Kick-off memo: palletizing robot arm with carton gripper

Small food and household-goods packers still stack cartons by hand. Our dealers want a floor-standing palletizing robot arm, complete with gripper, that they can install and look after themselves. We plan 1,500 a year. The control cabinet is a separate project.

**Work**
- Payload is 185 kg at the tool face, gripper included. Reach is 3143 mm from the turning axis to the tool's centre.
- The tool always stays level. It lifts a row of four filled cartons, each 310 × 188 × 190 mm and up to 15 kg, and lays card sheets between layers.
- Pallets stand on the floor, 1.6 to 2.6 m from the turning axis. Stacks rise to 1.6 m, pallet included.
- The arm turns a full circle, since conveyors and pallets may stand on any side.
- Main movements reach at least 120°/s and the tool's own rotation 270°/s. Positions repeat within ±1 mm.
- Cartons must not fall if air or current fails.

**Fitting in**
- The tool face follows ISO 9409-1, 125 mm bolt circle, because dealers also fit their own tools.
- Supply is 400 V three-phase through the cabinet, and air at 6 bar. Air and 24 V must reach the tool.
- The robot is anchored to a concrete floor. Its fixed base, lifting points included, stays within 1.4 m square.
- Arm and gripper together weigh no more than 1,900 kg. A dealer's fork truck, with forks up to 150 × 60 mm, must be able to set the robot down.
- Halls are at 0 to 40 °C, with card dust.

**Service**
- One fitter with hand tools and a sling can change any motor on site without taking the arm apart.

**Cost**
- Factory cost is to be €25,000 for arm and gripper.

## Design

**Holding 185 kg three metres out**

The payload weighs 185 × 9.81 = 1,815 N, and it has to be held still as well as swung. The tool only ever needs a position and a heading, so four driven axes are enough: turret (J1), lower arm (J2), forearm (J3) and tool (J4). A six-axis arm would do the job, but it puts two more motors and reducers into a €25,000 machine.

I set the shoulder 390 mm ahead of the turning axis and 1,110 mm above the floor. The lower arm is 1,220 long, the forearm 1,300, and the tool axis lies 255 beyond the wrist. With the arms opened to 165° they span 2,498 mm, and 390 + 2,498 + 255 gives 3,143.

The obvious place for the J3 drive is the elbow. Its reducer and motor weigh about 85 kg. With the lower arm level, J2 already holds some 410 kg at 1.22 m (payload, forearm, wrist, levelling parts) and 205 kg at about 0.6 m, or 6,100 N m. A drive there would add 1,020 N m and save about 240 for the push rod it replaces. It would also brace itself against the lower arm, so J2 would carry the forearm's moment too, about 3,300 N m. That makes some 10,000, and a 40 N m motor at 200:1 with 15% loss gives 6,800. So J3 stays at the shoulder, opposite J2 on the same line, and works the forearm through a 620 mm crank and a push rod.

The rod pulls on a short lever when the arms are nearly straight or nearly folded. Raising the crank pin and the forearm's tail by 25 mm evens this out: the lever is 185 mm at 165° and 199 mm at 21°, where a straight tail would give 160 and 222. At J3's peak of 12,000 N m the rod carries 12,000 / 0.185 = 65 kN. It is bowed to pass the shoulder.

J3 holds (185 + 75) kg × 1.3 m × 9.81 = 3,300 N m against 4,900 rated; tail and crank roughly balance the forearm. A spring or gas balancer would relieve J2, but it costs money and needs service. I leave it out and accept J2 at 90% of its rating.

J1 sees inertia only. The payload at full reach is 185 × 3.143² = 1,830 kg m², about 3,300 with the links. Its 12,000 N m peak brings that to 140°/s in 0.7 s. J1, J2 and J3 share one motor type.

**Level without a wrist motor**

Payload and wrist together pull about 610 N m about the wrist pivot, even at rest. A second drive the size of J4's, rated 600 N m, would be overloaded standing still. Two levelling rods and a V-shaped lever at the elbow copy the turret's attitude to the wrist instead, and they cannot lose it when power fails. The front rod's lever is shortest, 160 mm, with the forearm raised 10°. With the payload's centre about 0.56 m below the pivot, a 10 m/s² stop adds 185 × 10 × 0.56 = 1,040 N m. The moment is then 1,650 N m, and the rod sees about 10 kN.

Every pivot turns on two opposed taper roller bearings, preloaded by a shim and closed by lip seals. Plain bushes are cheaper, but their play would add up along the linkage, and card dust would wear them.

**Iron for the main load, aluminium for the levelling**

At 1,500 a year, patterns and core boxes pay for themselves, and a cored casting gives a closed box in one piece. Weldments would need jigs, long seams and stress relief. The pedestal is grey iron, the cheapest that will do for a part that never moves. Turret, lower arm, crank, push rod and forearm are ductile iron, because their loads reverse. The lower arm has 10 mm walls and the forearm 8. Lever, levelling rods and wrist housing are A356, since their weight hangs on J2. The lever's large bearing cups are fitted 0.09 mm tight, so that they stay tight to about 70 °C.

The pivots' trunnions, shafts and pins are turned from 42CrMo4 and ground where they fit or seal. Reducers, motors, bearings, rail guides and the cylinder are bought. The spur gears of J1 and J4 are hobbed and case-hardened. At 13 and 10 m/s their flanks would like honing; I leave them as hobbed for cost.

**A full circle with the cables inside**

A motor on the J1 axis would block the only place where cables can turn a full circle without winding round the base. J1 therefore has a hollow reducer of 40:1, driven from the side by 26 and 104 teeth, 160:1 in all. The harness rises through a 90 mm tube, and the 1.1 m of loop hanging from its upper end takes the twist.

A fixed stop would cost the width of the stop itself. Instead a dog under the turret pushes a pin along a slot, and the slot's ends stop it at about 182° either way.

The wrist's lines follow the rear levelling rod, enter the hollow elbow and leave through a hollow wrist trunnion. J4 is hollow too: a coiled cord inside it and a rotary air port above it allow ±360°.

**Gripping a row**

Suction on the carton tops would drop the row when air fails. Forks need room beneath. I squeeze the row between two rubber-faced plates. An 80 mm cylinder with a 20 mm rod pulls 4,712 mm² × 0.6 MPa = 2,830 N. With friction of 0.5 on both sides that holds 2,830 N, against 60 kg × 19.8 m/s² = 1,190 N in a hard lift. The valve's coil opens the jaw; its spring and check valves keep it shut. They can't help if a hose tears between valve and cylinder, so a pilot-operated check valve sits in the cylinder's closing port itself. A 4 mm tube from the opening port unlocks it. It has a hand vent, because undoing the hose doesn't let the pressure out. Four suction cups handle the card sheets.

Frame and jaw are welded from laser-cut aluminium. The guide seats are milled after welding, so weld distortion does not reach the rails.

**Putting it together**

The pedestal takes the J1 reducer, and the turret is lowered over two guide pins. Lower arm and crank are slung between the cheeks; each reducer is pushed in through its cheek, followed by cover and motor. Forearm, wrist, levelling rods, harness and gripper follow. Each motor comes out with its gear once its plugs and four screws are undone. Its brake leaves with it, so on J2 and J3 the link must be slung first.

**Against the brief**

- Payload 185 kg: the drives hold it, J2 at 90%. The wrist housing's ears, at an estimated 75 MPa, are to be load-tested, for fatigue too. As cast, A356 yields at about 83 MPa, so the housing is heat-treated to T6 before it is machined, which roughly doubles that at some extra cost but does far less against fatigue.
- Reach: met, 3,143 mm.
- Stacks of 1.6 m: met. The worst place is 2.6 m out, where a carton's top can still stand at 1.79 m. Its underside is then at just under 1.6 m, too low to pass over a finished top layer, so the far rows are laid first.
- Level tool: met by geometry.
- Full circle: met, ±180° before the stop. The stop itself is missed: its pin tips when it is hit. A full-speed hit brings ½ × 3,300 × 2.44² = 9,800 J, besides the motor's push, so it needs a stronger pin, a firmer guide and buffers. With only 2° left past the full circle their travel must lengthen the slot, and the foot of the fork pocket, 10 mm from the slot's plate, must make way; how far has to be worked out. The stop is then to be tested at peak torque and at full speed.
- Speeds: met, 140°/s and 305°/s, with the fastest motor at 4,670 rpm of 5,000.
- Repeatability: to be tested.
- Cartons held on failure: met, by the valve if supply or current fails, and by the check valve in the closing port if a hose tears between valve and cylinder; leakage over time to be tested. How firmly the stiff plates hold a carton shorter than its neighbours must still be worked out, and the pads made softer if it can slip.
- Card sheets: to be tested.
- Supply: met; the motors are wound for 400 V and the clamp is sized at 6 bar.
- Tool face, air and 24 V at the tool: met.
- Base: met, 1,110 × 1,220 mm over the fork pockets, with holes for eight M20 anchors. The pockets open 184 × 84, for forks set about 1.02 m apart. Forks 150 wide then measure at least 1.14 m over their outer edges, so setting the robot down by truck isn't settled: dealers must say whether theirs spread that far, or the pockets must move inward.
- Mass: met. I aimed at 1,530 kg; adding up the parts gives about a tenth more, still under 1,900, so the first robot gets weighed.
- Heat and dust: seals and fits are chosen for them; to be tested.
- Motor change: met on J1 and J4, with the sling. On J2 and J3 it isn't shown: the sling holds the link, which leaves one fitter about 31 kg of motor and gear to hold. The link needs a rest or a locking pin of its own.
- Cost: not costed; castings, drives and assembly must be priced against the €25,000 before release. Four axes, no balancer, one large motor type, the grey iron pedestal and as-hobbed gears serve it.

Weak spots remain. J2 has little in reserve for a heavier forearm. The hobbed gears may be noisy; that is to be measured, and if they are too loud their flanks must be honed after all. At the innermost corners the gripper can reach the pedestal or the lower arm, so the controller must fence those corners off. The gripper's gusset welds are good for an estimated 4 to 5 million hard picks, but weld lives scatter widely, so they need inspecting well before that.

The model that follows still has the unbuffered stop, which holds up its release.

design.py (build123d, millimetres) builds the pieces and their assembly, and ends with product, the parts list, where each made piece names the folder of its shop programs. Its other words: bodies: what moves as one, the first standing still; joins: how the copies of a body hold; joints: a tree, each at 0 in the pose drawn; stops: copies that meet at the end of a range; loops: pins that close a linkage; couples: gears, screws, belts and cables; followers: pushed along until they touch; cables: drawn only; order: each copy with the way it comes from, and how far; show: about six seconds of the product at work; stands: false if it is held, hung or bolted down; mounted: what a wall, door or bench holds; pushed: stays until it is moved on; carries: the load of its use; yearly: how many are made in a year; spec: the ratings, loads, sizes and flows of such a product; drives: what moves each axis; tools: tool points with their payload. Part 1 of 5:

FILE: design.py
"""Four-axis palletizing robot, 185 kg payload and 3143 mm reach, on its pedestal, with a plate gripper."""
import math
from bisect import bisect
from collections import defaultdict, namedtuple
from contextlib import contextmanager
from functools import cache

from build123d import *

# Links are drawn with x ahead, y to the robot's left and z up; y = 0 is the plane of J1 and J4.

# ---------------------------------------------------------------- Skeleton (x, z)
SHOULDER = (390, 1110)
ARM, FOREARM = 1220, 1300
ELBOW, WRIST = (0, ARM), (FOREARM, 0)
J4_X, FLANGE_Z = 255, -159
TAIL = (-620, 25)  # crank, and the forearm's tail
HORN = (525, 255)  # front horn of the lever, and the wrist's horn
REAR = (-545, 280)  # rear horn of the lever, and the turret's post
ANCHOR = (SHOULDER[0] + REAR[0], SHOULDER[1] + REAR[1])
J2, J3, J4 = 22, -10, 0  # from upright, from level, from straight ahead
J2_RANGE, J3_RANGE, OVERRUN = (-44, 100), (-126, 10), 1  # the stops lie this far past the controller's limits

# ---------------------------------------------------------------- Shop standards
DRAFT = math.tan(math.radians(2))
STOCK = 3  # on cast faces that are machined
LEAD = 0.8  # lead-in chamfer of bores and shaft ends
SLIP = 0.04  # taken off a pilot or shaft that is pushed in by hand
SLIDE = 0.1  # taken off a trunnion or reducer, whose seat is circled with an end mill
EASY = 0.3  # taken off a large pilot that is lowered in from a crane
TIGHT = 0.04  # taken off the seat of a bearing's cup (P7); half of it is added to a ball bearing's journal (m5)
WARM_TIGHT = 0.09  # the same for a large cup in aluminium, which outgrows it; tight up to 70 C
FLOAT = 0.3  # end play of a gear between its two ball bearings
SHIM = 1  # chosen at assembly, to set the preload of each pair of taper roller bearings
SHIELD = 0.3  # sheet of a grease shield
BUSH_HOLE = 14  # takes a grommet
POINT = 0.3  # a drill's point, in diameters
Thread = namedtuple("Thread", "pitch drill clear head key sink")
METRIC = {3: Thread(0.5, 2.5, 3.4, 5.5, 2.5, 6.5), 4: Thread(0.7, 3.3, 4.5, 7, 3, 8), 5: Thread(0.8, 4.2, 5.5, 8.5, 4, 10),
          6: Thread(1, 5, 6.6, 10, 5, 11), 8: Thread(1.25, 6.8, 9, 13, 6, 15), 10: Thread(1.5, 8.5, 11, 16, 8, 18),
          12: Thread(1.75, 10.2, 13.5, 18, 10, 20), 16: Thread(2, 14, 17.5, 24, 14, 26)}
PLUG, PLUG_PITCH, PLUG_LENGTH, PLUG_THREAD = 10, 1, 8, 11  # taper plug DIN 906, which seals in its thread, and the depth tapped for it
UP, DOWN = (Align.CENTER, Align.CENTER, Align.MIN), (Align.CENTER, Align.CENTER, Align.MAX)
MIDDLE = ((0, 0),)


# ---------------------------------------------------------------- Faces to work on; z points out of the metal
def left(y, at=(0, 0)):
    return Plane((at[0], y, at[1]), (1, 0, 0), (0, 1, 0))


def right(y, at=(0, 0)):
    return Plane((at[0], y, at[1]), (1, 0, 0), (0, -1, 0))


def sides(y, at=(0, 0)):
    return left(y, at), right(-y, at)


def top(z, at=(0, 0)):
    return Plane((*at, z), (1, 0, 0), (0, 0, 1))


def under(z, at=(0, 0)):
    return Plane((*at, z), (1, 0, 0), (0, 0, -1))


def front(x, at=(0, 0)):
    return Plane((x, *at), (0, 1, 0), (1, 0, 0))


def back(x, at=(0, 0)):
    return Plane((x, *at), (0, -1, 0), (-1, 0, 0))


def behind(on, depth):
    return Plane(on.origin - on.z_dir * depth, on.x_dir, -on.z_dir)


def polar(r, angle):
    return r * math.cos(math.radians(angle)), r * math.sin(math.radians(angle))


def radial(r, angle, y, at=(0, 0)):
    """On a barrel that lies across the link; the angle rises from straight ahead."""
    x, z = polar(1, angle)
    return Plane((at[0] + r * x, y, at[1] + r * z), (0, 1, 0), (x, 0, z))


def ring(d, count, start=0):
    return tuple(polar(d / 2, start + 360 * k / count) for k in range(count))


def grid(xs, ys):
    return tuple((x, y) for x in xs for y in ys)


def toward(point):
    """Turns x onto the line to a point of the side view."""
    return Rot(0, -math.degrees(math.atan2(point[1], point[0])), 0)


# ---------------------------------------------------------------- Machined features
# face: a round pad of d, skimmed down to the plane, open inside "core".  pad: the same, d long and "depth" wide.
# seat: a fitting bore.  bore, relief: clearance bores with and without a lead-in.  They start from a hole of "core".  spigot: a pilot of d, cleared out to "core".
# edge: a chamfer round a rim of d.
# tap, clear, sunk (head "core" deep) and csk: holes for a screw of size d.  drill, ream: plain holes.  port: a grease way, tapped for a plug.
Cut = namedtuple("Cut", "kind on d depth spots core", defaults=(0, MIDDLE, 0))
PAD_CORNER = 9


@cache
def cutter(kind, d, depth, core):
    """What one feature takes away, below and just above z = 0."""
    r, over = d / 2, 9
    if kind == "pad":
        with BuildPart() as tool:
            with BuildSketch():
                RectangleRounded(d, depth, PAD_CORNER)
            extrude(amount=over)
        return tool.part
    if kind == "face":
        outline = [(core / 2, 0), (r, 0), (r, over), (core / 2, over)]
    elif kind == "spigot":
        outline = [(r - LEAD, 0), (r, -LEAD), (r, -depth), (core / 2, -depth), (core / 2, over), (r - LEAD, over)]
    elif kind == "edge":
        outline = [(r - LEAD - 0.1, 0.1), (r + 1, -LEAD - 1), (r + 1, 0.1)]
    elif kind in ("seat", "bore"):
        outline = [(0, 0.1), (r + LEAD + 0.1, 0.1), (r, -LEAD), (r, -depth), (0, -depth)]
    elif kind == "relief":
        outline = [(0, 0.1), (r, 0.1), (r, -depth), (0, -depth)]
    elif kind == "tap":
        pilot, floor = METRIC[d].drill / 2, depth + 2 * METRIC[d].pitch
        outline = [(0, 1), (r, 1), (r, -depth), (pilot, -depth), (pilot, -floor), (0, -floor - 2 * POINT * pilot)]
    elif kind == "port":
        way = r - PLUG_PITCH / 2
        outline = [(0, 1), (r, 1), (r, -PLUG_THREAD), (way, -PLUG_THREAD), (way, -depth), (0, -depth - 2 * POINT * way)]
    elif kind in ("drill", "ream"):
        floor = depth + (kind == "ream")
        outline = [(0, 1), (r, 1), (r, -floor), (0, -floor - POINT * d)]
    else:
        hole, sink = METRIC[d].clear / 2, METRIC[d].sink / 2
        mouth = {"clear": [(hole, 1)], "sunk": [(sink, 1), (sink, -core), (hole, -core)], "csk": [(1.12 * d + 0.1, 0.1), (hole, hole - 1.12 * d)]}[kind]
        outline = [(0, mouth[0][1]), *mouth, (hole, -depth - 1), (0, -depth - 1 - 2 * POINT * hole)]
    return revolved(outline)


def cutters(cuts):
    return [cut.on.location * Pos(*spot) * cutter(cut.kind, cut.d, cut.depth, cut.core) for cut in cuts.values() for spot in cut.spots]


def both(name, kind, y, at, *sizes, **more):
    """The same feature on the left and on the right."""
    return {f"{side} {name}": Cut(kind, on, *sizes, **more) for side, on in zip(("left", "right"), sides(y, at))}


# ---------------------------------------------------------------- Round bodies
def revolved(outline, rounds=()):
    """An outline (r, z) turned about z; rounds lists (corner's number, radius)."""
    with BuildPart() as body:
        with BuildSketch(Plane.XZ) as half:
            with BuildLine():
                Polyline(*outline, close=True)
            make_face()
            for corner, radius in rounds:
                fillet(half.vertices().sort_by_distance((*outline[corner], 0))[0], radius)
        revolve(axis=Axis.Z)
    return body.part


# A turned piece from z = 0 up: outside and inside are steps of (diameter, z at which it ends).
Turned = namedtuple("Turned", "outside inside cuts", defaults=((), {}))


def contour(steps, way):
    """The (r, z) line of such steps with their edges chamfered; way is 1 outside and -1 inside."""
    line, start = [], 0
    for k, (d, end) in enumerate(steps):
        r = d / 2
        proud = [d > 0 and (not 0 <= n < len(steps) or way * (d - steps[n][0]) > 3 * LEAD) for n in (k - 1, k + 1)]
        line += [(r - way * LEAD, start), (r, start + LEAD)] if proud[0] else [(r, start)]
        line += [(r, end - LEAD), (r - way * LEAD, end)] if proud[1] else [(r, end)]
        start = end
    return line


def turned(shape):
    length = shape.outside[-1][1]
    bore = contour(shape.inside, -1) if shape.inside else [(0, 0), (0, length)]
    with BuildPart() as piece:
        with BuildSketch(Plane.XZ):
            Polygon(*contour(shape.outside, 1), *bore[::-1], align=None)
        revolve(axis=Axis.Z)
        if shape.cuts:
            add(cutters(shape.cuts), mode=Mode.SUBTRACT)
    return piece.part


def boss(at, d, y0, y1, parting, edge=(4, 4)):
    """A cast barrel across the link, drafted both ways from the parting, with rounded ends."""
    levels = [y0, parting, y1] if y0 + edge[0] < parting < y1 - edge[1] else [y0, y1]
    widest = min(levels, key=lambda y: abs(y - parting))
    outline = [(0, y0), *((d / 2 - DRAFT * abs(y - widest), y) for y in levels), (0, y1)]
    return left(0, at).location * Rot(0, 0, 100) * revolved(outline, [(1, edge[0]), (len(levels), edge[1])])


# ---------------------------------------------------------------- Flowing bodies
def even(rows, step):
    """Rows at even steps, on curves that pass through the given ones and never overshoot them."""
    places = [row[0] for row in rows]
    rates = [[(v - u) / (b[0] - a[0]) for u, v in zip(a, b)] for a, b in zip(rows, rows[1:])]
    slopes = [rates[0], *([2 * p * q / (p + q) if p * q > 0 else 0 for p, q in zip(a, b)] for a, b in zip(rates, rates[1:])), rates[-1]]
    count = math.ceil((places[-1] - places[0]) / step)
    for i in range(count + 1):
        s = places[0] + (places[-1] - places[0]) * i / count
        k = min(bisect(places, s), len(rows) - 1) - 1
        h = places[k + 1] - places[k]
        t = (s - places[k]) / h
        yield [(1 + 2 * t) * (1 - t) ** 2 * a + t * (1 - t) ** 2 * h * p + t * t * (3 - 2 * t) * b + t * t * (t - 1) * h * q
               for a, b, p, q in zip(rows[k], rows[k + 1], slopes[k], slopes[k + 1])]


def flowing(rows, along, parting, step=50):
    """A loft along "x" or "z" through rows (place, from and to in the side view, y0, y1, corner radius), drafted from the parting."""
    crosses = all(row[3] + row[5] < parting < row[4] - row[5] for row in rows)
    lower = sum(row[3] + row[4] for row in rows) / (2 * len(rows)) > parting
    sections = []
    for s, a0, a1, y0, y1, r in even(rows, step) if len(rows) > 2 else rows:
        widest = parting if crosses else y0 if lower else y1
        levels = [y0, parting, y1] if crosses else [y0, y1]
        corners = [(a1 - DRAFT * abs(y - widest), y) for y in levels] + [(a0 + DRAFT * abs(y - widest), y) for y in levels[::-1]]
        lean = 0 if crosses else DRAFT * (1 - 2 * (s - rows[0][0]) / (rows[-1][0] - rows[0][0]))
        points = [Vector(t, y, a) if along == "x" else Vector(a, y, t) for a, y in corners for t in [s + lean * abs(y - widest)]]
        turns = []
        for k, (before, here, after) in enumerate(zip(points[-1:] + points, points, points[1:] + points[:1])):
            a, b = (before - here).normalized() * r, (after - here).normalized() * r
            turns.append([here] if crosses and k % 3 == 1 else [here + a, here + a * 0.45, here + b * 0.45, here + b])
        edges = []
        for turn, following in zip(turns, turns[1:] + turns[:1]):
            edges += [Edge.make_bezier(*turn)] if len(turn) > 1 else []
            edges.append(Edge.make_line(turn[-1], following[0]))
        sections.append(Wire(edges))
    return Solid.make_loft(sections)


def hollowed(body, room):
    """A loft along x with a smaller one as its room; both end in the same plane, where it is open."""
    (*skin, mouth), (*lining, opening) = body.faces().sort_by(Axis.X), room.faces().sort_by(Axis.X)
    return Solid(Shell([*skin, *lining, Face(mouth.outer_wire(), [opening.outer_wire()])]))


def rounded(points, radii):
    """A closed outline through points, with a radius at each corner."""
    corners = []
    for before, here, after, r in zip(points[-1:] + points, points, points[1:] + points[:1], radii):
        a, b = (before - here).normalized(), (after - here).normalized()
        half = math.radians(a.get_angle(b)) / 2
        corners.append([here + a * (r / math.tan(half)), here + (a + b).normalized() * (r / math.sin(half) - r), here + b * (r / math.tan(half))] if r else [here])
    edges = []
    for corner, following in zip(corners, corners[1:] + corners[:1]):
        edges += [Edge.make_three_point_arc(*corner)] if len(corner) == 3 else []
        edges.append(Edge.make_line(corner[-1], following[0]))
    return Wire(edges)


def inside(rows, wall):
    return [(s, a0 + wall, a1 - wall, y0 + wall, y1 - wall, max(r - wall, 8)) for s, a0, a1, y0, y1, r in rows]


def slab(outline, y0, y1, corner, edge=0, draft=0):
    """A side-view outline (x, z) with round corners, from y0 to y1; a draft narrows it on the way."""
    face = Face(rounded([Vector(x, y0, z) for x, z in outline], [corner] * len(outline)))
    with BuildPart() as body:
        extrude(face if face.normal_at().Y * (y1 - y0) > 0 else -face, abs(y1 - y0), taper=draft)
        if edge:
            ends = body.faces().sort_by(Axis.Y)
            fillet(ends[0].edges() + ends[-1].edges(), edge)
    return body.part


def flat_slab(outline, z0, z1, corner, edge=0):
    """The same from an outline (x, y) in plan."""
    return Rot(-90, 0, 0) * slab(outline, -z1, -z0, corner, edge)


def lug(outline, y0, y1, parting, corner):
    """A side-view outline, drafted both ways from the parting."""
    with BuildPart() as body:
        for y in (y0, y1):
            add(slab(outline, parting, y, corner, draft=2))
    return body.part


def window(on, long, wide, deep):
    """An oval opening along the plane's y, reaching "deep" to both sides of it."""
    with BuildPart() as opening:
        with BuildSketch(on):
            SlotOverall(long, wide, rotation=90)
        extrude(amount=deep, both=True)
    return opening.part


# ---------------------------------------------------------------- Bought drive units
Motor = namedtuple("Motor", "side flange length cap pilot circle screw shaft shoulder end key draw")  # key: its width, and the depth of its way in a hub
MAIN_MOTOR = Motor(side=174, flange=18, length=228, cap=64, pilot=114.3, circle=200, screw=12, shaft=32, shoulder=40, end=69, key=(10, 3.3), draw=8)
WRIST_MOTOR = Motor(side=130, flange=14, length=165, cap=38, pilot=110, circle=145, screw=8, shaft=22, shoulder=38, end=59, key=(6, 2.8), draw=6)

# Depths count from the carrier's face. lip: carrier flange (d, depth). flange: case flange (d, from, to). room: where the discs lie.
# pins: (circle, count, d). cranks: (radius, eccentric's d, throw). gears: (input radius, width). face_ring: O-ring inside the carrier's screws. Screws: (size, places).
Reducer = namedtuple("Reducer", "lip body length flange room race bore pins cranks gears face_ring case_screws carrier_screws")
J1_REDUCER = Reducer(lip=(410, 28), body=440, length=120, flange=(520, 70, 105), room=(56, 98), race=18, bore=130, pins=(390, 40, 12), cranks=(132, 70, 3),
                     gears=(66, 16), face_ring=306, case_screws=(16, ring(484, 16, 11.25)), carrier_screws=(16, ring(350, 18, -90)[2:-1]))
J2_REDUCER = Reducer(lip=(300, 28), body=335, length=165, flange=(395, 103, 143), room=(66, 134), race=26, bore=56, pins=(290, 40, 10), cranks=(84, 62, 2.5),
                     gears=(14, 16), face_ring=226, case_screws=(12, ring(368, 24, 7.5)), carrier_screws=(16, ring(256, 20, 9)))
J3_REDUCER = Reducer(lip=(274, 22), body=276, length=112, flange=(325, 52, 87), room=(50, 90), race=18, bore=56, pins=(240, 40, 8), cranks=(70, 50, 2),
                     gears=(14, 14), face_ring=226, case_screws=(12, ring(302, 20, 9)), carrier_screws=(12, ring(248, 24, 7.5)))
J4_REDUCER = Reducer(lip=(170, 9), body=180, length=72, flange=(212, 11, 62), room=(28, 58), race=10, bore=70, pins=(164, 30, 5), cranks=(60, 24, 1.5),
                     gears=(40, 10), face_ring=108, case_screws=(8, ring(196, 12, 15)), carrier_screws=(10, ring(125, 3, 80) + ring(125, 3, 100)))
# Two pins stand over posts of the J1 carrier, where an anvil backs them, and guide the turret before its seat meets the gear's bearing.
# The first is round and has a clearance hole; the second is a diamond pin, which clocks the turret on its pilot
J1_DOWEL, J1_DOWELS, J1_DOWEL_SEAT = (16, 60), ring(350, 3, 60)[:2], 24
CARRIER_RECESS, J4_RECESS = (214, 3.5), 7  # grease room in the carrier's face

Gear = namedtuple("Gear", "module teeth width")
J1_PINION, J1_WHEEL = Gear(2.5, 26, 30), Gear(2.5, 104, 25)
J4_PINION, J4_WHEEL = Gear(2, 23, 22), Gear(2, 115, 18)
BACKLASH = 0.12
J1_MOTOR_AT = (0, -J1_WHEEL.module * (J1_PINION.teeth + J1_WHEEL.teeth) / 2)
J4_AT = (J4_X, 0)
J4_MOTOR_AT = (J4_X, -J4_WHEEL.module * (J4_PINION.teeth + J4_WHEEL.teeth) / 2)

# Taper roller bearings to ISO 355, each with the lip seal (shaft, bore, width) that stands beside it and its shim (bore, d)
Taper = namedtuple("Taper", "name bore od width cone cup grams seal shim")
ROD_BEARING = Taper("32008", 40, 68, 19, 19, 14.5, (89, 181), (45, 62, 8), (61, 68))
PUSH_BEARING = Taper("30210", 50, 90, 21.75, 20, 17, (178, 362), (70, 90, 10), (50, 62))
WRIST_BEARING = Taper("30211", 55, 100, 22.75, 21, 18, (231, 469), (80, 100, 10), (55, 68))
ELBOW_BEARING = Taper("30216", 80, 140, 28.25, 26, 22, (528, 1072), (110, 140, 12), (80, 100))
J1_WHEEL_BEARING, J4_WHEEL_BEARING = (120, 150, 16), (80, 100, 10)  # 61824 and 61816
# The hollow reducers carry their input sleeve, and the centre gear on it, on a 61826 and a 61814: size and level
SLEEVE_BEARINGS = {J1_REDUCER: ((130, 165, 18), -CARRIER_RECESS[1] - 18), J4_REDUCER: ((70, 90, 10), -J4_REDUCER.length)}
J1_TUBE_SEAL, J4_TUBE_SEAL = (100, 120, 12), (60, 80, 8)

# ---------------------------------------------------------------- Where the links meet
PEDESTAL_TOP, TURRET_FOOT, TURRET_DECK = 640, 745, 833
J2_CHEEK, J3_CHEEK = (480, -335, -222), (410, 143, 215)  # diameter, y from and to
COVER, COVER_INSET = 30, 3  # the cheek covers' thickness, and how far their rims lie inside the cheeks'
ARM_FACE = J2_CHEEK[1] + J2_REDUCER.flange[2]
CRANK_FACE = J3_CHEEK[2] - J3_REDUCER.flange[2]
ELBOW_HUB, ELBOW_GAP, ELBOW_FLANGE, ELBOW_EAR = 100, 105, 146, 170  # half widths
WRIST_HUB, WRIST_GAP, WRIST_FLANGE, WRIST_EAR = 95, 101, 184, 208
PUSH_EYE, PUSH_GAP, PUSH_EAR = 37, 42, 78
HORN_WIDTH, COLLAR, ROD_EYE = 42, 8, 60
WRIST_HORN_Y, LEVER_HORN_Y, REAR_HORN_Y = 214, 258, 232  # the faces that the pins' collars lie on
PIN_SHANK = 45
LEVER_IN, LEVER_OUT = 176, 280
ELBOW_SCREWS, WRIST_SCREWS, PUSH_SCREWS = ring(144, 8, 22.5), ring(98, 8, 22.5), ring(94, 8, 22.5)
ELBOW_CAP_SCREWS, WRIST_CAP_SCREWS, ROD_CAP_SCREWS = ring(188, 3, 90), ring(129, 3, 90), ring(78, 4, 45)
STOP_PAD = (54, 24)  # diameter, height
# Each axis is at zero when a gauge pin enters the reamed holes of both its links; on J4 a gauge with two pins joins them
ZERO_PIN, J4_ZERO_PIN, J1_ZERO, ZERO_ANGLE, J2_ZERO_Y, J3_ZERO_Y = 12, 8, (330, -40), -82, -148, 70
Clip = namedtuple("Clip", "name d reach")  # lined P-clips: the bundle, and from its middle to the screw
SLEEVE, CLIP_REACH, CLIP_T, CLIP_LIFT = 40, 34, 2, 3  # the harness's grey sleeve and its clip; a clip's tab; the gap under a bundle
SLEEVE_CLIP, LEAD_CLIP = Clip("Sleeve clip", SLEEVE, CLIP_REACH), Clip("Lead clip", 22, 24)


def grease_inlet(on, wall, at):
    """A tapped way for a grease nipple; the outlet lies on the reducer's other side."""
    return {"grease way": Cut("drill", on, METRIC[6].drill, wall + 1, (at,)), "nipple": Cut("tap", on, 6, 9, (at,))}


def seat_depth(bearing):
    """From a hub's face to the cup's shoulder: seal, 1 mm of air, bearing."""
    return bearing.seal[2] + 1 + bearing.width


def hub_cuts(name, at, half, d, bearing, core, shield=0):
    """Faces and opposed bearing seats of a hub."""
    return {**both(f"{name} face", "face", half, at, d + 8), **both(f"{name} bearing seat", "seat", half, at, bearing.od - TIGHT, seat_depth(bearing) + shield, core=core)}


def horn_cuts(name, on, d):
    """Both faces and the bore for a levelling rod's pin."""
    return {f"{name} collar face": Cut("face", on, d), f"{name} pin seat": Cut("seat", on, PIN_SHANK, HORN_WIDTH + STOCK + 1), f"{name} plate face": Cut("face", behind(on, HORN_WIDTH), 84)}


def fork_cuts(at):
    """The fork that takes one end of the push rod."""
    return {**both("fork face", "face", PUSH_EAR, at, 132), **both("fork seat", "seat", PUSH_EAR, at, PUSH_BEARING.seal[0], PUSH_EAR - PUSH_GAP + 2),
            "shaft screws": Cut("tap", left(PUSH_EAR, at), 10, 18, PUSH_SCREWS)}


# ---------------------------------------------------------------- Pedestal
PEDESTAL_WALL, PEDESTAL_FOOT, PEDESTAL_DECK, SOLE, POCKET_EAR = 18, 32, 28, 4, 41
PEDESTAL_LOW, PEDESTAL_HIGH = (480, 300, -510, 410), (410, 250, -410, 385)  # front x, half width there, rear x, half width there
FOOT_PLAN = (545, 375, -565, 475)
ANCHOR_HOLES = grid((512,), (-270, -130, 130, 270)) + grid((-536,), (-345, 345)) + grid((-440,), (-434, 434))  # for M20
FRONT_WINDOWS, FRONT_WINDOW = (440, 160), (290, 190, 85)  # heights; width, height, corner
SIDE_WINDOW = [(-370, 90), (300, 90), (235, 540), (-285, 540)]
REAR_WINDOW = (290, 520, 400, 60)  # height of the middle, width, height, corner
POCKET_X, POCKET_Y, POCKET_SCREW_Y = 285, 510, (255, 325)
POCKET_SCREWS = grid((-POCKET_X, POCKET_X), [way * y for way in (-1, 1) for y in POCKET_SCREW_Y])
SUMP = 600  # floor of the J1 grease room
SUMP_DRAIN, EARTH_POINT, EARTH_WAY = under(SUMP - 22, (150, 0)), top(PEDESTAL_TOP, (-360, -176)), top(PEDESTAL_TOP - 4, (-250, -176))
# J1 turns a full circle, so the turret's dog pushes a pin along a slot before the slot's end stops both
STOP_AT, STOP_TRAVEL, STOP_TRACK_SIZE, STOP_FLOOR = (-325, 40), 194, (90, 350, 25), PEDESTAL_TOP - 12
STOP_PIN, STOP_SCREWS = Turned(((70, PEDESTAL_TOP - STOP_FLOOR - EASY), (40, 98))), grid((-24, 24), (-155, 155))
STOP_TRACK_CUTS = {"screws": Cut("clear", top(STOP_TRACK_SIZE[2]), 16, STOP_TRACK_SIZE[2], STOP_SCREWS)}
PANEL_X, PANEL_Z = -440, 545
PANEL_RIB = (400, 20, 8)  # it carries the connector panel, and is no thicker than the wall that feeds it
PANEL_SCREWS = grid((-170, 0, 170), (0,))
PEDESTAL_CUTS = {
    "front sole": Cut("pad", under(0, (465, 0)), 180, 800),
    "rear sole": Cut("pad", under(0, (-476, 0)), 200, 970),
    "anchor holes": Cut("drill", under(0), 24, PEDESTAL_FOOT + 1, ANCHOR_HOLES),
    "reducer face": Cut("face", top(PEDESTAL_TOP), 540, core=400),
    "pocket pads": Cut("pad", top(PEDESTAL_TOP), 130, 150, grid((-POCKET_X, POCKET_X), (-290, 290))),
    "reducer seat": Cut("seat", top(PEDESTAL_TOP), J1_REDUCER.body, 17, core=426),
    "seal face": Cut("face", top(SUMP), 150, core=80),
    "seal seat": Cut("seat", top(SUMP), J1_TUBE_SEAL[1], J1_TUBE_SEAL[2], core=104),
    "reducer screws": Cut("tap", top(PEDESTAL_TOP), 16, 29, J1_REDUCER.case_screws[1]),
    "pocket screws": Cut("tap", top(PEDESTAL_TOP), 16, 24, POCKET_SCREWS),
    "panel screws": Cut("tap", back(PANEL_X, (0, PANEL_Z)), 8, 16, PANEL_SCREWS),
    "stop floor": Cut("pad", top(STOP_FLOOR, STOP_AT), STOP_PIN.outside[0][0] + 4, STOP_TRAVEL + STOP_PIN.outside[0][0] + 4),
    "stop pads": Cut("pad", top(PEDESTAL_TOP, STOP_AT), STOP_TRACK_SIZE[0] + 10, 46, grid((0,), [y for _, y in STOP_SCREWS[:2]])),
    "stop screws": Cut("tap", top(PEDESTAL_TOP, STOP_AT), 16, PEDESTAL_DECK + 9, STOP_SCREWS),
    "zero hole": Cut("ream", top(PEDESTAL_TOP - 4, J1_ZERO), ZERO_PIN, PEDESTAL_DECK + 1),
    "outlet": Cut("port", SUMP_DRAIN, PLUG, 21),
    "earth face": Cut("face", EARTH_POINT, 32),
    "earth way": Cut("drill", EARTH_WAY, BUSH_HOLE, PEDESTAL_DECK + 1),
    "earth screw": Cut("tap", EARTH_POINT, 8, 14),
}


def pedestal_plan(plan, z, corner, inset=0):
    ahead, narrow, rear, wide = plan
    corners = [(ahead - inset, inset - narrow), (ahead - inset, narrow - inset), (rear + inset, wide - inset), (rear + inset, inset - wide)]
    return rounded([Vector(x, y, z) for x, y in corners], [corner - inset] * 4)


def pedestal_openings():
    with BuildPart() as openings:
        with BuildSketch(back(490)):
            with Locations(*[(0, z) for z in FRONT_WINDOWS]):
                RectangleRounded(*FRONT_WINDOW)
        extrude(amount=160, taper=1)
        with BuildSketch(front(-520, (0, REAR_WINDOW[0]))):
            RectangleRounded(*REAR_WINDOW[1:])
        extrude(amount=160, taper=1)
        add([slab(SIDE_WINDOW, way * 420, way * 200, 55, draft=1) for way in (-1, 1)])
    return openings.part


@cache
def pedestal_outside():
    deck, trough = PEDESTAL_TOP - 4, PEDESTAL_CUTS["stop floor"]
    with BuildPart() as casting:
        add(Solid.make_loft([pedestal_plan(PEDESTAL_LOW, 10, 70), pedestal_plan(PEDESTAL_HIGH, deck, 70)]))
        fillet(casting.faces().sort_by(Axis.Z)[-1].edges(), 22)
        extrude(Face(pedestal_plan(FOOT_PLAN, SOLE, 60)), PEDESTAL_FOOT - SOLE, taper=2)
        with BuildSketch(under(SOLE)):  # soles
            with Locations((465, 0)):
                RectangleRounded(150, 730, 56)
            with Locations((-476, 0)):
                RectangleRounded(170, 900, 50)
        extrude(amount=SOLE + STOCK, taper=2)
        with BuildSketch(top(PEDESTAL_TOP - POCKET_EAR)):  # ears under the fork pockets
            with Locations(*PEDESTAL_CUTS["pocket pads"].spots):
                RectangleRounded(118, 142, 20)
        extrude(amount=POCKET_EAR + STOCK, taper=2)
        with BuildSketch(under(deck, STOP_AT)):  # the trough for the stop pin's foot, and the pads of its track
            RectangleRounded(trough.d - 2 * STOCK, trough.depth - 2 * STOCK, 8)
        extrude(amount=deck - STOP_FLOOR - STOCK, taper=2, mode=Mode.SUBTRACT)
        with BuildSketch(top(deck - 1, STOP_AT)):
            with Locations(*PEDESTAL_CUTS["stop pads"].spots):
                RectangleRounded(STOP_TRACK_SIZE[0], 38, 8)
        extrude(amount=PEDESTAL_TOP + STOCK - deck + 1, taper=2)
        with Locations(EARTH_POINT.offset(STOCK)):
            Cone(14, 13, 12, align=DOWN)
        with BuildSketch(back(PANEL_X, (0, PANEL_Z))):
            RectangleRounded(*PANEL_RIB)
        extrude(amount=-27)
        add(revolved([(0, deck - 2), (265, deck - 2), (264, PEDESTAL_TOP + STOCK), (0, PEDESTAL_TOP + STOCK)]))
        add(revolved([(0, SUMP - 23), (54, SUMP - 23), (55, SUMP + STOCK), (68, SUMP + STOCK), (72, SUMP - 2), (214, SUMP - 2), (216, 650), (0, 650)], [(5, 6)]), mode=Mode.SUBTRACT)
    return casting.part


def pedestal_room():
    ceiling = PEDESTAL_TOP - 4 - PEDESTAL_DECK
    with BuildPart() as room:
        add(Solid.make_loft([pedestal_plan(PEDESTAL_LOW, -10, 70, PEDESTAL_WALL), pedestal_plan(PEDESTAL_HIGH, ceiling, 70, PEDESTAL_WALL - 3)]))
        add(revolved([(0, SUMP - 22), (235, SUMP - 22), (265, SUMP - 4), (266, ceiling + 1), (0, ceiling + 1)], [(1, 20)]), mode=Mode.SUBTRACT)
    return room.part


@cache
def pedestal_casting():
    with BuildPart() as casting:
        add(pedestal_outside())
        add([pedestal_room(), pedestal_openings()], mode=Mode.SUBTRACT)
    return casting.part


def make_pedestal():
    with BuildPart() as pedestal:
        add(pedestal_casting())
        add(cutters(PEDESTAL_CUTS), mode=Mode.SUBTRACT)
    return pedestal.part


# ---------------------------------------------------------------- Turret
TURRET_D, TROUGH, GEAR_ROOM = 590, 788, (280, 801)
CRADLE = [(196, 750, 850, -300, 208, 20), (250, 750, 885, -318, 210, 30), (320, 762, 896, -322, 210, 40), (400, 796, 899, -312, 208, 30), (446, 822, 899, -280, 204, 20)]
CRADLE_ROOM = [(228, 776, 848, -280, 170, 24), (260, 777, 861, -282, 170, 24), (320, 788, 871, -284, 170, 24), (398, 821, 875, -278, 170, 18)]  # the cradle is a closed box, for torsion
HEEL_ROOM = [(247, 840), (340, 840), (284, 903), (270, 903), (248, 881)]  # the same core hollows the lug of the heel's pads
HEEL_GUSSET = [(220, 810), (264, 872), (220, 872)]  # it carries the cradle's rear wall up into that lug at an even thickness, to feed it
CRADLE_HOLES, CRADLE_HOLE = grid((305,), (-180, 95)), 56  # its core stands in these
HAUNCH = [(40, -286), (104, -324), (225, -324), (225, -150), (150, -215)]  # in plan; it ties the J2 web to the skirt
# The chin blends the cradle's front into the J2 cheek, and runs out in the seat of the pads
CHIN = [(425, 824, 886, -300, -110, 8), (455, 840, 899, -302, -156, 8), (470, 855, 911, -304, -188, 10), (490, 878, 929, -304, -210, 12), (525, 920, 953, -304, -228, 10)]
J2_WEB = [(98, 790), (330, 790), (520, 925), (300, 1200), (162, 1150)]
J3_WEB = [(105, 770), (320, 770), (455, 850), (530, 975), (300, 1100), (205, 1080), (175, 900)]
FRAME = [(-236, 748), (150, 748), (150, 815), (-85, 815), (-85, 1182), (300, 1182), (300, 1306), (-45, 1306), (-112, 1420), (-205, 1400), (-215, 1150)]
FRAME_Y = (189, 228)
FRAME_POCKETS = ([(20, 1204), (105, 1204), (105, 1284), (20, 1284)], [(125, 1204), (185, 1204), (235, 1284), (125, 1284)])
SILL = [(-232, 750), (20, 750), (20, 790), (-232, 790)]
DOG = [(282, 704), (355, 704), (355, 724), (320, 736), (320, 772), (282, 766)]  # the lug under the cradle, which meets the stop pin
TURRET_PAD = front(455, (-82, 862))
HEEL_R, HEEL_Y, HEEL_HALF, HEEL_ROOM_HALF = 240, -94, 58, 42  # the lower arm's heel meets two more pads when it leans back
HEEL_PAD = Plane(Pos(SHOULDER[0], 0, SHOULDER[1]) * Rot(0, J2_RANGE[0] - OVERRUN, 0) * Pos(-HEEL_R, HEEL_Y, -STOP_PAD[1]))
J2_WEB_Y = (J2_CHEEK[1] + 52, J2_CHEEK[1] + 7)
J2_CLIP = Plane(right(J2_WEB_Y[1], (170, 850)).location * Rot(0, 0, -90))  # holds the J2 motor's cables
DUCT_SCREWS = ((-198, -1055), (-112, -1055), (-205, -850), (-112, -970))
TURRET_CUTS = {
    "foot": Cut("face", under(TURRET_FOOT - 6), 452, core=396),
    "carrier face": Cut("face", under(TURRET_FOOT), 402, core=276),
    "carrier seat": Cut("seat", under(TURRET_FOOT - 6), J1_REDUCER.lip[0], 6, core=402),
    "bearing face": Cut("face", under(GEAR_ROOM[1]), 190, core=80),
    "bearing seat": Cut("seat", under(GEAR_ROOM[1]), J1_WHEEL_BEARING[1], J1_WHEEL_BEARING[2] + FLOAT, core=88),
    "bearing relief": Cut("relief", under(GEAR_ROOM[1] + J1_WHEEL_BEARING[2]), 140, 2, core=88),
    "carrier screws": Cut("sunk", top(TROUGH), 16, TROUGH - TURRET_FOOT, J1_REDUCER.carrier_screws[1], STOCK),
    "carrier pin clearance": Cut("drill", under(TURRET_FOOT), J1_DOWEL[0] + 1, TROUGH - TURRET_FOOT + 1, [(x, -y) for x, y in J1_DOWELS[:1]]),
    "carrier pin seat": Cut("ream", under(TURRET_FOOT), J1_DOWEL[0], TROUGH - TURRET_FOOT + 1, [(x, -y) for x, y in J1_DOWELS[1:]]),
    "J1 zero hole": Cut("ream", under(DOG[0][1], J1_ZERO), ZERO_PIN, 14),
    "shoulder zero holes": Cut("ream", radial(308, ZERO_ANGLE, 0, SHOULDER), ZERO_PIN, 104, grid((J2_ZERO_Y, J3_ZERO_Y), (0,))),
    "deck": Cut("face", top(TURRET_DECK), 150, core=80),
    "tube seat": Cut("seat", top(TURRET_DECK), J1_TUBE_SEAL[0] + 2, 16, core=88),
    "tube screws": Cut("tap", top(TURRET_DECK), 5, 10, ring(122, 4, 45)),
    "motor face": Cut("pad", top(TURRET_DECK, J1_MOTOR_AT), 184, 184),
    "motor seat": Cut("seat", top(TURRET_DECK, J1_MOTOR_AT), MAIN_MOTOR.pilot, 7, core=70),
    "motor screws": Cut("tap", top(TURRET_DECK, J1_MOTOR_AT), 12, 20, ring(MAIN_MOTOR.circle, 4, 45)),
    **grease_inlet(top(TURRET_DECK), TURRET_DECK - GEAR_ROOM[1], polar(125, 20)),
    "vent": Cut("port", top(TURRET_DECK, polar(125, 140)), PLUG, TURRET_DECK - GEAR_ROOM[1]),
    "J2 face": Cut("face", right(J2_CHEEK[1], SHOULDER), J2_CHEEK[0] + 10, core=380),
    "J2 seat": Cut("seat", right(J2_CHEEK[1], SHOULDER), 410, 8, core=398),
    "J2 cover screws": Cut("tap", right(J2_CHEEK[1], SHOULDER), 12, 26, ring(440, 16, 11.25)),
    "J3 face": Cut("face", left(J3_CHEEK[2], SHOULDER), J3_CHEEK[0] + 4, core=310),
    "J3 seat": Cut("seat", left(J3_CHEEK[2], SHOULDER), 340, 8, core=328),
    "J3 cover screws": Cut("tap", left(J3_CHEEK[2], SHOULDER), 12, 26, ring(368, 14, 0)),
    **horn_cuts("post", left(REAR_HORN_Y, ANCHOR), 124),
    "duct screws": Cut("tap", left(FRAME_Y[1]), 6, 12, DUCT_SCREWS),
    "clip screw": Cut("tap", J2_CLIP, 6, 12),
    "pad studs": Cut("tap", TURRET_PAD, 10, 23, grid((-40, 40), (0,))),
    "heel pad studs": Cut("tap", HEEL_PAD, 10, 23, grid((0,), (-28, 28))),
}


def cradle_room():
    with BuildPart() as room:
        add(flowing(CRADLE_ROOM, "x", -40, 40))
        add(slab(HEEL_GUSSET, HEEL_Y - HEEL_HALF, HEEL_Y + HEEL_HALF, 3), mode=Mode.SUBTRACT)
        add(slab(HEEL_ROOM, HEEL_Y - HEEL_ROOM_HALF, HEEL_Y + HEEL_ROOM_HALF, 8, 6))
        with Locations(*[top(660, at) for at in CRADLE_HOLES]):
            Cylinder(CRADLE_HOLE / 2, 160, align=UP)
    return room.part


def skirt_room():
    """The skirt is hollow from below, as far as the cradle's rear wall"""
    with BuildPart() as room:
        add(revolved([(226, 730), (280, 730), (276, TURRET_DECK - 26), (230, TURRET_DECK - 26)], [(2, 14), (3, 14)]))
        split(bisect_by=back(CRADLE[0][0] - 2))
    return room.part


@cache
def turret_casting():
    rim, foot, deck = TURRET_D / 2, TURRET_FOOT, TURRET_DECK
    with BuildPart() as casting:
        add(Rot(0, 0, 140) * revolved([(0, foot - STOCK), (202, foot - STOCK), (203, foot - 6 - STOCK), (221, foot - 6 - STOCK), (225, foot + 1), (rim, foot + 1), (rim - 4, deck - 10),
                                       (202, deck - 4), (196, TROUGH), (158, TROUGH), (156, deck), (0, deck)], [(5, 5), (6, 18), (7, 6), (8, 4), (10, 8)]))
        add(flowing(CRADLE, "x", 0, 40))
        add(flowing(CHIN, "x", J2_WEB_Y[0], 20))
        add(slab(J2_WEB, *J2_WEB_Y, 25, 10, draft=1))
        add(slab(J3_WEB, J3_CHEEK[1] + 24, J3_CHEEK[2] - 3, 25, 8, draft=1))
        add(slab(FRAME, *FRAME_Y, 22, 6, draft=1))
        add(slab(SILL, 160, FRAME_Y[0] + 12, 12, 6))
        add(Rot(0, 0, 160) * revolved([(159.5, TROUGH), (190, TROUGH), (191, deck), (159.5, deck)]), mode=Mode.SUBTRACT)  # room for the screws' heads
        add([slab(pocket, FRAME_Y[1] + 10, FRAME_Y[1] - 14, 10, 4, draft=2) for pocket in FRAME_POCKETS], mode=Mode.SUBTRACT)
        add(boss(SHOULDER, J3_CHEEK[0] + 12, J3_CHEEK[2] + 1, 260, 260), mode=Mode.SUBTRACT)  # the J3 cover lies in the beam's end
        add(boss(SHOULDER, J2_CHEEK[0], J2_CHEEK[1] - STOCK, J2_CHEEK[2], J2_WEB_Y[0] - 11, (3, 10)))
        add(boss(SHOULDER, J3_CHEEK[0], J3_CHEEK[1], J3_CHEEK[2] + STOCK, FRAME_Y[0] + 7, (8, 3)))
        add(boss(ANCHOR, 118, REAR_HORN_Y - HORN_WIDTH - STOCK, REAR_HORN_Y + STOCK, 0))
        add(flat_slab(HAUNCH, foot + 9, deck - 12, 12, 8))
        low, high = (HEEL_PAD.from_local_coords((u, 0)) for u in (-32, 31))
        add(slab([(low.X - 4, 850), (350, 850), (350, 884), (high.X, high.Z), (low.X, low.Z)], HEEL_Y - HEEL_HALF - 2, HEEL_Y + HEEL_HALF + 2, 4, 3))
        add(cradle_room(), mode=Mode.SUBTRACT)
        add(slab(DOG, -105, 25, 7, 4))
        with BuildSketch(TURRET_PAD):
            RectangleRounded(150, 64, 12)
        extrude(amount=-30)
        with BuildSketch(top(deck + STOCK)):  # seats of the J1 motor and the cable tube
            Circle(72)
            with Locations(J1_MOTOR_AT):
                RectangleRounded(178, 178, 16)
        extrude(amount=TROUGH - deck - 8)
        with Locations(right(J2_CHEEK[2] + 2, SHOULDER)):
            Cylinder(201, 130, align=UP, mode=Mode.SUBTRACT)
        with Locations(left(J3_CHEEK[1] - 2, SHOULDER)):
            Cylinder(166, 100, align=UP, mode=Mode.SUBTRACT)
        room, ceiling = GEAR_ROOM[0] / 2, GEAR_ROOM[1]
        add(revolved([(0, 720), (room + 2, 720), (room, ceiling - 1), (room - 5, ceiling + 4), (94, ceiling + 4), (90, ceiling - STOCK), (46, ceiling - STOCK), (46, 850), (0, 850)]), mode=Mode.SUBTRACT)
        with Locations(top(foot + 7, J1_MOTOR_AT)):  # the pinion's pocket is blind, so that the carrier's O-ring passes under it
            Cylinder(38, 100, align=UP, mode=Mode.SUBTRACT)
        add(skirt_room(), mode=Mode.SUBTRACT)
    return casting.part


def make_turret():
    with BuildPart() as turret:
        add(turret_casting())
        add(cutters(TURRET_CUTS), mode=Mode.SUBTRACT)
    return turret.part


# ---------------------------------------------------------------- Cheek covers: z = 0 lies on the cheek and on the carrier
def cover_cuts(cheek, reducer, axis, inlet, pair):
    """The grease inlet lies under the motor; a pair of small tapped holes lies at that angle among the cheek screws."""
    size, places = reducer.carrier_screws
    pilot, r = TURRET_CUTS[f"{axis} seat"].d, math.hypot(*TURRET_CUTS[f"{axis} cover screws"].spots[0])
    return {
        "rim": Cut("face", under(-6), pilot + 14, core=reducer.lip[0] - 20),
        "pilot": Cut("spigot", under(-6), pilot - EASY, 6, core=cheek[0] + 6),
        "outer edge": Cut("edge", under(0), cheek[0] - 2 * COVER_INSET),
        "carrier seat": Cut("seat", under(-6), reducer.lip[0], 6, core=60),
        "outer face": Cut("face", top(COVER), reducer.lip[0] + 16, core=50),
        **grease_inlet(top(COVER), COVER, inlet),
        "jacking holes": Cut("tap", top(COVER), 8, COVER + 3, ring(2 * r, 2, 90)),
        "bracket holes": Cut("tap", top(COVER), 8, 14, (polar(r, pair - 4), polar(r, pair + 4))),
        "motor seat": Cut("seat", top(COVER), MAIN_MOTOR.pilot, 7, core=60),
        "cheek screws": Cut("sunk", top(COVER), 12, COVER, TURRET_CUTS[f"{axis} cover screws"].spots, 12),
        "carrier screws": Cut("clear", top(COVER), size, COVER, places),
        "motor screws": Cut("tap", top(COVER), 12, 20, ring(MAIN_MOTOR.circle, 4, 45)),
    }


J2_COVER_CUTS, J3_COVER_CUTS = cover_cuts(J2_CHEEK, J2_REDUCER, "J2", (40, -95), -22.5), cover_cuts(J3_CHEEK, J3_REDUCER, "J3", (40, 95), 13)


def cover_casting(cheek, cuts):
    rim, pilot, seat = cheek[0] / 2 - COVER_INSET, cuts["pilot"].d / 2 + STOCK, cuts["carrier seat"].d / 2 - STOCK
    return revolved([(33, -STOCK), (seat - 1, -STOCK), (seat, -6 - STOCK), (pilot, -6 - STOCK), (pilot + 1, -STOCK), (rim, -STOCK),
                     (rim - 1.5, COVER - 0.5), (seat + 4, COVER - 0.5), (seat + 3, COVER + STOCK), (35, COVER + STOCK)], [(6, 9)])


def make_j2_cover():
    with BuildPart() as cover:
        add(cover_casting(J2_CHEEK, J2_COVER_CUTS))
        add(cutters(J2_COVER_CUTS), mode=Mode.SUBTRACT)
    return cover.part


def make_j3_cover():
    with BuildPart() as cover:
        add(cover_casting(J3_CHEEK, J3_COVER_CUTS))
        add(cutters(J3_COVER_CUTS), mode=Mode.SUBTRACT)
    return cover.part


# ---------------------------------------------------------------- Lower arm
ARM_Y, ARM_WALL = -60, 10  # its own middle plane
ARM_ROWS = [(60, -150, 168, -180, 16, 26), (200, -112, 160, -176, 20, 26), (290, -86, 152, -165, 27, 26), (370, -72, 150, -158, 35, 26), (770, -72, 149, -158, 37, 26),
            (850, -82, 147, -159, 98, 26), (940, -98, 142, -161, 162, 24), (1010, -104, 130, -163, 165, 20), (1220, -102, 102, -165, 165, 16)]
ARM_CROTCH = [(-190, 1400), (-190, 790), (-10, 1088), (50, 1088), (200, 940), (200, 1400)]
ARM_CROTCH_WALL = [(-190, 1400), (-190, 762), (-2, 1074), (44, 1074), (200, 918), (200, 1400)]
ARM_WINDOWS, ARM_WINDOW = (335, 555, 775), (124, 84)
ARM_LUG = [(120, 137), (268, 137), (268, 160), (120, 236)]  # meets the turret's pads just past the end of J2's range
ARM_HEEL = [(-HEEL_R - 34, 0), (-170, 0), (-120, 140), (-HEEL_R - 34, 24)]  # the same at the other end
ARM_PAD_TILT, ARM_PAD_HALF, ARM_PAD_STOCK = 24, 33, 6  # its pads lie square to the forearm's underside, and meet it just past the tightest fold
ARM_PAD = radial(0, ARM_PAD_TILT, 0, (168, 952))
ARM_PAD_LUG = [(115, 890), (140, 890), *((p.X, p.Z) for v in (-ARM_PAD_HALF, ARM_PAD_HALF) for p in [ARM_PAD.from_local_coords((0, v, ARM_PAD_STOCK))]), (115, 1000)]
ARM_CUTS = {
    "drive face": Cut("face", right(ARM_FACE), 410, core=310),
    "reducer seat": Cut("seat", right(ARM_FACE), J2_REDUCER.body, 24, core=322),
    "reducer screws": Cut("tap", right(ARM_FACE), 12, 23, J2_REDUCER.case_screws[1]),
    **both("ear face", "face", ELBOW_EAR, ELBOW, 240, core=150),
    **both("flange recess", "bore", ELBOW_EAR, ELBOW, 172, ELBOW_EAR - ELBOW_FLANGE, core=90),
    **both("trunnion seat", "seat", ELBOW_FLANGE, ELBOW, ELBOW_BEARING.seal[0], ELBOW_FLANGE - ELBOW_GAP + 2, core=90),
    **both("trunnion screws", "tap", ELBOW_FLANGE, ELBOW, 10, 25, ELBOW_SCREWS),
    "cap screws": Cut("tap", right(-ELBOW_EAR, ELBOW), 4, 10, ELBOW_CAP_SCREWS),
    "pad face": Cut("pad", ARM_PAD, 196, 84),
    "pad studs": Cut("tap", ARM_PAD, 10, 23, grid((-52, 52), (0,))),
    "outlet": Cut("port", radial(198.5, 0, -155), PLUG, 38),  # it drains the gear room when the arm lies forward
    "zero hole": Cut("ream", radial(199, ZERO_ANGLE, J2_ZERO_Y), ZERO_PIN, 16),
}


@cache
def arm_outside():
    with BuildPart() as outside:
        add(flowing(ARM_ROWS, "z", ARM_Y))
        add(boss((0, 0), 404, ARM_FACE - STOCK, 26, ARM_Y, (3, 24)))
        add(boss(ELBOW, 232, -ELBOW_EAR - STOCK, ELBOW_EAR + STOCK, ARM_Y, (7, 7)))
        add([lug(ARM_LUG, -150, 0, ARM_Y, 7), lug(ARM_HEEL, HEEL_Y - HEEL_HALF, HEEL_Y + HEEL_HALF, ARM_Y, 7), lug(ARM_PAD_LUG, -90, 90, ARM_Y, 7)])
    return outside.part


@cache
def arm_room():
    with BuildPart() as room:
        add(flowing(inside(ARM_ROWS[:-1] + [(1105, -104, 116, -164, 165, 18)], ARM_WALL), "z", ARM_Y))
        add(slab(ARM_CROTCH_WALL, -ELBOW_GAP - ARM_WALL, ELBOW_GAP + ARM_WALL, 16), mode=Mode.SUBTRACT)
        add(boss((0, 0), 372, -128, 13, ARM_Y, (14, 14)))
        add(slab([(-200, 0), (200, 0), (200, 215), (-200, 215)], -200, -127, 10), mode=Mode.SUBTRACT)  # the web that shuts the grease room
        add([window(front(40, (ARM_Y, z)), *ARM_WINDOW, 180) for z in ARM_WINDOWS])
    return room.part


def arm_fork_room():
    with BuildPart() as room:
        add(slab(ARM_CROTCH, -ELBOW_GAP, ELBOW_GAP, 30, 8))
        add(boss(ELBOW, 105, -ELBOW_EAR, ELBOW_EAR, 0))
        add([boss(ELBOW, 166, ELBOW_FLANGE + STOCK, ELBOW_EAR + 40, 0), boss(ELBOW, 166, -ELBOW_EAR - 40, -ELBOW_FLANGE - STOCK, 0)])
    return room.part


def arm_gear_room():
    return boss((0, 0), 328, ARM_FACE - 20, -142, -300, (4, 6))


def make_lower_arm():
    with BuildPart() as arm:
        add(arm_outside())
        add([arm_room(), arm_fork_room(), arm_gear_room()], mode=Mode.SUBTRACT)
        add(cutters(ARM_CUTS), mode=Mode.SUBTRACT)
    return arm.part


# ---------------------------------------------------------------- Forearm
FOREARM_WALL = 8
FOREARM_SIDE = [(-620, -28, 80, 73), (-520, 10, 131, 75), (-455, 31, 171, 77), (-380, 44, 213, 81), (-260, 50, 260, 89), (-160, 30, 284, 94), (-80, -45, 293, 95), (0, -80, 295, 95),
                (80, -52, 293, 95), (160, 25, 288, 95), (260, 84, 274, 91), (360, 91, 253, 83), (500, 68, 220, 77), (700, 22, 168, 72), (900, -22, 115, 68),
                (1100, -63, 70, 66), (1200, -69, 62, 66), (1300, -64, 62, 66)]  # x, z from and to, half width
FOREARM_ROWS = [(x, z0, z1, -half, half, 22) for x, z0, z1, half in FOREARM_SIDE]
FOREARM_WINDOWS, FOREARM_WINDOW, FOREARM_SLOPE = ((450, 232), (730, 160), (1010, 88)), (100, 58), 14
FOREARM_PADS = ((-20, 295, 0, 66), (150, 290, 2, 66), (610, 196, 8, 48), (1170, 65, 2, 40))  # for the user's equipment: x, z, fall, half width
FOREARM_CLIPS = [Plane(Pos(x, 0, z) * Rot(0, FOREARM_SLOPE, -90) * Pos(15, 0, -deep)) for (x, z), deep in zip(FOREARM_WINDOWS[::2], (132, 112))]  # on the floor, under two windows
ELBOW_ROOM = [(-50, -40), (50, -40), (112, 40), (100, 135), (-100, 135), (-112, 40)]
WRIST_ROOM = [(1195, -30), (1300, -30), (1300, 30), (1195, 30)]
TAIL_THROAT = [(-760, -100), (-425, -100), (-545, 120), (-545, 200), (-760, 200)]

FOREARM_GATE = (450, 155)  # the thin walls are poured from here, and the stub is spot-faced off the right side
FOREARM_CUTS = {**hub_cuts("elbow", (0, 0), ELBOW_HUB, 214, ELBOW_BEARING, 124, SHIELD), **hub_cuts("wrist", WRIST, WRIST_HUB, 150, WRIST_BEARING, 86, SHIELD),
                **fork_cuts(TAIL), "gate stub": Cut("relief", right(-ELBOW_HUB - STOCK, FOREARM_GATE), 40, 25.2),
                **{f"pad holes {k}": Cut("tap", Plane((x, 0, z + 9 - fall / 2), (0, 1, 0), (fall, 0, 32)), 8, 9, grid((14 - half, half - 14), (0,)))
                   for k, (x, z, fall, half) in enumerate(FOREARM_PADS, 1)},
                **{f"clip screw {k}": Cut("tap", seat, 6, 12) for k, seat in enumerate(FOREARM_CLIPS, 1)}}


def forearm_bosses():
    pads = [lug([(x - 16, z - 7), (x + 16, z - 7 - fall), (x + 16, z + 9 - fall), (x - 16, z + 9)], -half, half, 0, 4) for x, z, fall, half in FOREARM_PADS]
    return [boss((0, 0), 214, -ELBOW_HUB - STOCK, ELBOW_HUB + STOCK, 0, (5, 5)), boss(WRIST, 150, -WRIST_HUB - STOCK, WRIST_HUB + STOCK, 0),
            boss(TAIL, 126, -PUSH_EAR - STOCK, PUSH_EAR + STOCK, 0), *pads]


def forearm_clip_bosses():
    return [seat.location * revolved([(0, -16), (17, -16), (14, 0), (0, 0)], [(2, 2)]) for seat in FOREARM_CLIPS]


def forearm_room():
    return flowing(inside(FOREARM_ROWS[2:], FOREARM_WALL), "x", 0)


def forearm_hub_rooms():
    """The cored bores, and the cable's ways out of both hubs."""
    return [slab(ELBOW_ROOM, -48, 48, 20, 8), slab(WRIST_ROOM, -42, 42, 12, 8), boss((0, 0), 128, -140, 140, 0), boss(WRIST, 92, -135, 135, 0)]


def forearm_windows():
    return [window(Plane(Pos(x, 0, z) * Rot(0, FOREARM_SLOPE, 90) * Pos(0, 0, 15)), *FOREARM_WINDOW, 45) for x, z in FOREARM_WINDOWS]


def make_forearm():
    with BuildPart() as forearm:
        add(hollowed(flowing(FOREARM_ROWS, "x", 0), forearm_room()))
        add(forearm_bosses() + forearm_clip_bosses())
        add([*forearm_hub_rooms(), *forearm_windows(), slab(TAIL_THROAT, -PUSH_GAP, PUSH_GAP, 20, 5)], mode=Mode.SUBTRACT)
        add(cutters(FOREARM_CUTS), mode=Mode.SUBTRACT)
    return forearm.part


# ---------------------------------------------------------------- Crank
CRANK_PARTING = 64
CRANK_ROWS = [(-620, -28, 78, -73, 74, 8), (-510, -37, 76, -73, 78, 10), (-470, -42, 72, -55, 88, 12), (-430, -48, 74, 25, 102, 12), (-370, -58, 86, 44, 114, 12),
              (-230, -98, 112, 46, 121, 12), (-90, -128, 132, 46, 122, 12)]  # its knee clears the lower arm while the forearm squeezes the pads
CRANK_THROAT = [(-760, -120), (-515, -120), (-515, 10), (-455, 150), (-760, 150)]
CRANK_POCKET = [(-490, -14, 54, 66, 150, 8), (-178, -88, 98, 66, 150, 8)]
CRANK_CUTS = {
    "drive face": Cut("face", left(CRANK_FACE), 344, core=250),
    "reducer seat": Cut("seat", left(CRANK_FACE), J3_REDUCER.body, 27, core=264),
    "reducer screws": Cut("tap", left(CRANK_FACE), 12, 23, J3_REDUCER.case_screws[1]),
    "outlet": Cut("port", radial(167, 0, 88), PLUG, 36),  # it drains the gear room when the forearm hangs
    "zero hole": Cut("ream", radial(168, ZERO_ANGLE, J3_ZERO_Y), ZERO_PIN, 16),
    **fork_cuts(TAIL),
}


@cache
def crank_outside():
    with BuildPart() as outside:
        add(flowing(CRANK_ROWS, "x", CRANK_PARTING, 22))
        add(boss((0, 0), 336, 40, CRANK_FACE + STOCK, CRANK_PARTING, (16, 3)))
        add(boss(TAIL, 128, -PUSH_EAR - STOCK, PUSH_EAR + STOCK, CRANK_PARTING))
        add(boss((0, 0), 270, 78, CRANK_FACE + 20, 200, (5, 4)), mode=Mode.SUBTRACT)  # gear room
        add(boss((0, 0), 250, 20, 60, 0, (4, 12)), mode=Mode.SUBTRACT)
        add(flowing(CRANK_POCKET, "x", 200), mode=Mode.SUBTRACT)
    return outside.part


def make_crank():
    with BuildPart() as crank:
        add(crank_outside())
        add(slab(CRANK_THROAT, -PUSH_GAP, PUSH_GAP, 20, 5), mode=Mode.SUBTRACT)
        add(cutters(CRANK_CUTS), mode=Mode.SUBTRACT)
    return crank.part


# ---------------------------------------------------------------- Push rod: an I-section, bowed to clear the shoulder
PUSH_SIDE = [(0, -52, 52), (100, -122, -2), (230, -194, -74), (330, -203, -90)]  # z, x from and to; the upper half mirrors it
PUSH_POCKET = [(130, -118, -44), (230, -174, -94), (330, -186, -107), (595, -186, -107)]
PUSH_HALF, PUSH_WEB = 30, 7
PUSH_CUTS = {**hub_cuts("lower", (0, 0), PUSH_EYE, 126, PUSH_BEARING, 76), **hub_cuts("upper", ELBOW, PUSH_EYE, 126, PUSH_BEARING, 76)}


def end_for_end(rows):
    return [(ARM - z, *rest) for z, *rest in rows[::-1]]


@cache
def push_rod_casting():
    with BuildPart() as casting:
        add(flowing([(*row, -PUSH_HALF, PUSH_HALF, 7) for row in PUSH_SIDE + end_for_end(PUSH_SIDE)], "z", 0))
        for at in ((0, 0), ELBOW):
            add(boss(at, 126, -PUSH_EYE - STOCK, PUSH_EYE + STOCK, 0))
            add(left(0, at).location * revolved([(0, -50), (41, -50), (39, 0), (41, 50), (0, 50)]), mode=Mode.SUBTRACT)
        add([flowing([(*row, y0, y1, 7) for row in rows], "z", 2 * (y0 + y1)) for rows in (PUSH_POCKET, end_for_end(PUSH_POCKET))
             for y0, y1 in ((PUSH_WEB, 45), (-45, -PUSH_WEB))], mode=Mode.SUBTRACT)
    return casting.part


def make_push_rod():
    with BuildPart() as rod:
        add(push_rod_casting())
        add(cutters(PUSH_CUTS), mode=Mode.SUBTRACT)
    return rod.part


# ---------------------------------------------------------------- Elbow lever
LEVER_FRONT = [(0, -100, 100, 190, 275, 8), (130, -92, 96, 200, 284, 8), (360, -72, 74, 254, 302, 8), (582, -54, 54, 261, 298, 8)]
LEVER_CHANNEL = [(50, -82, 84, 208, 340, 7), (130, -76, 80, 217, 340, 7), (245, -66, 68, 243, 340, 7), (360, -55, 57, 268, 340, 7), (512, -42, 43, 274, 340, 7)]
LEVER_POCKET = [(50, -84, 84, 150, 258, 8), (215, -68, 62, 150, 256, 8), (285, -62, 51, 150, 234, 8), (420, -54, 48, 150, 224, 8), (545, -42, 42, 150, 212, 8)]
# The rear arm's lower edge clears the rear rod while the heel squeezes its pads
LEVER_REAR = [(0, -101, 101, 186, 276, 8), (220, -90, 84, 186, 276, 8), (290, -80, 69, 186, 252, 8), (420, -70, 64, 186, 240, 8), (520, -60, 60, 192, 228, 8), (612, -52, 52, 194, 227, 8)]
LEVER_COVER_ON = Plane(toward(REAR) * left(LEVER_OUT).location)
LEVER_COVER_SCREWS = grid((45, 190), (-80, 80))
LEVER_CUTS = {
    "outer bearing seat": Cut("seat", left(LEVER_OUT), ELBOW_BEARING.od - WARM_TIGHT, seat_depth(ELBOW_BEARING), core=112),
    "shoulder bore": Cut("relief", left(LEVER_OUT), 126, LEVER_OUT - LEVER_IN - seat_depth(ELBOW_BEARING) + 1, core=112),
    "inner face": Cut("face", right(LEVER_IN), 230, core=100),
    "inner bearing seat": Cut("seat", right(LEVER_IN), ELBOW_BEARING.od - WARM_TIGHT, seat_depth(ELBOW_BEARING), core=112),
    **horn_cuts("front horn", right(LEVER_HORN_Y, HORN), 132),
    **horn_cuts("rear horn", left(REAR_HORN_Y, REAR), 124),
    "cover face": Cut("pad", Plane(LEVER_COVER_ON.location * Pos(48, 0)), 330, 230),
    "cover screws": Cut("tap", LEVER_COVER_ON, 6, 13, LEVER_COVER_SCREWS),
}
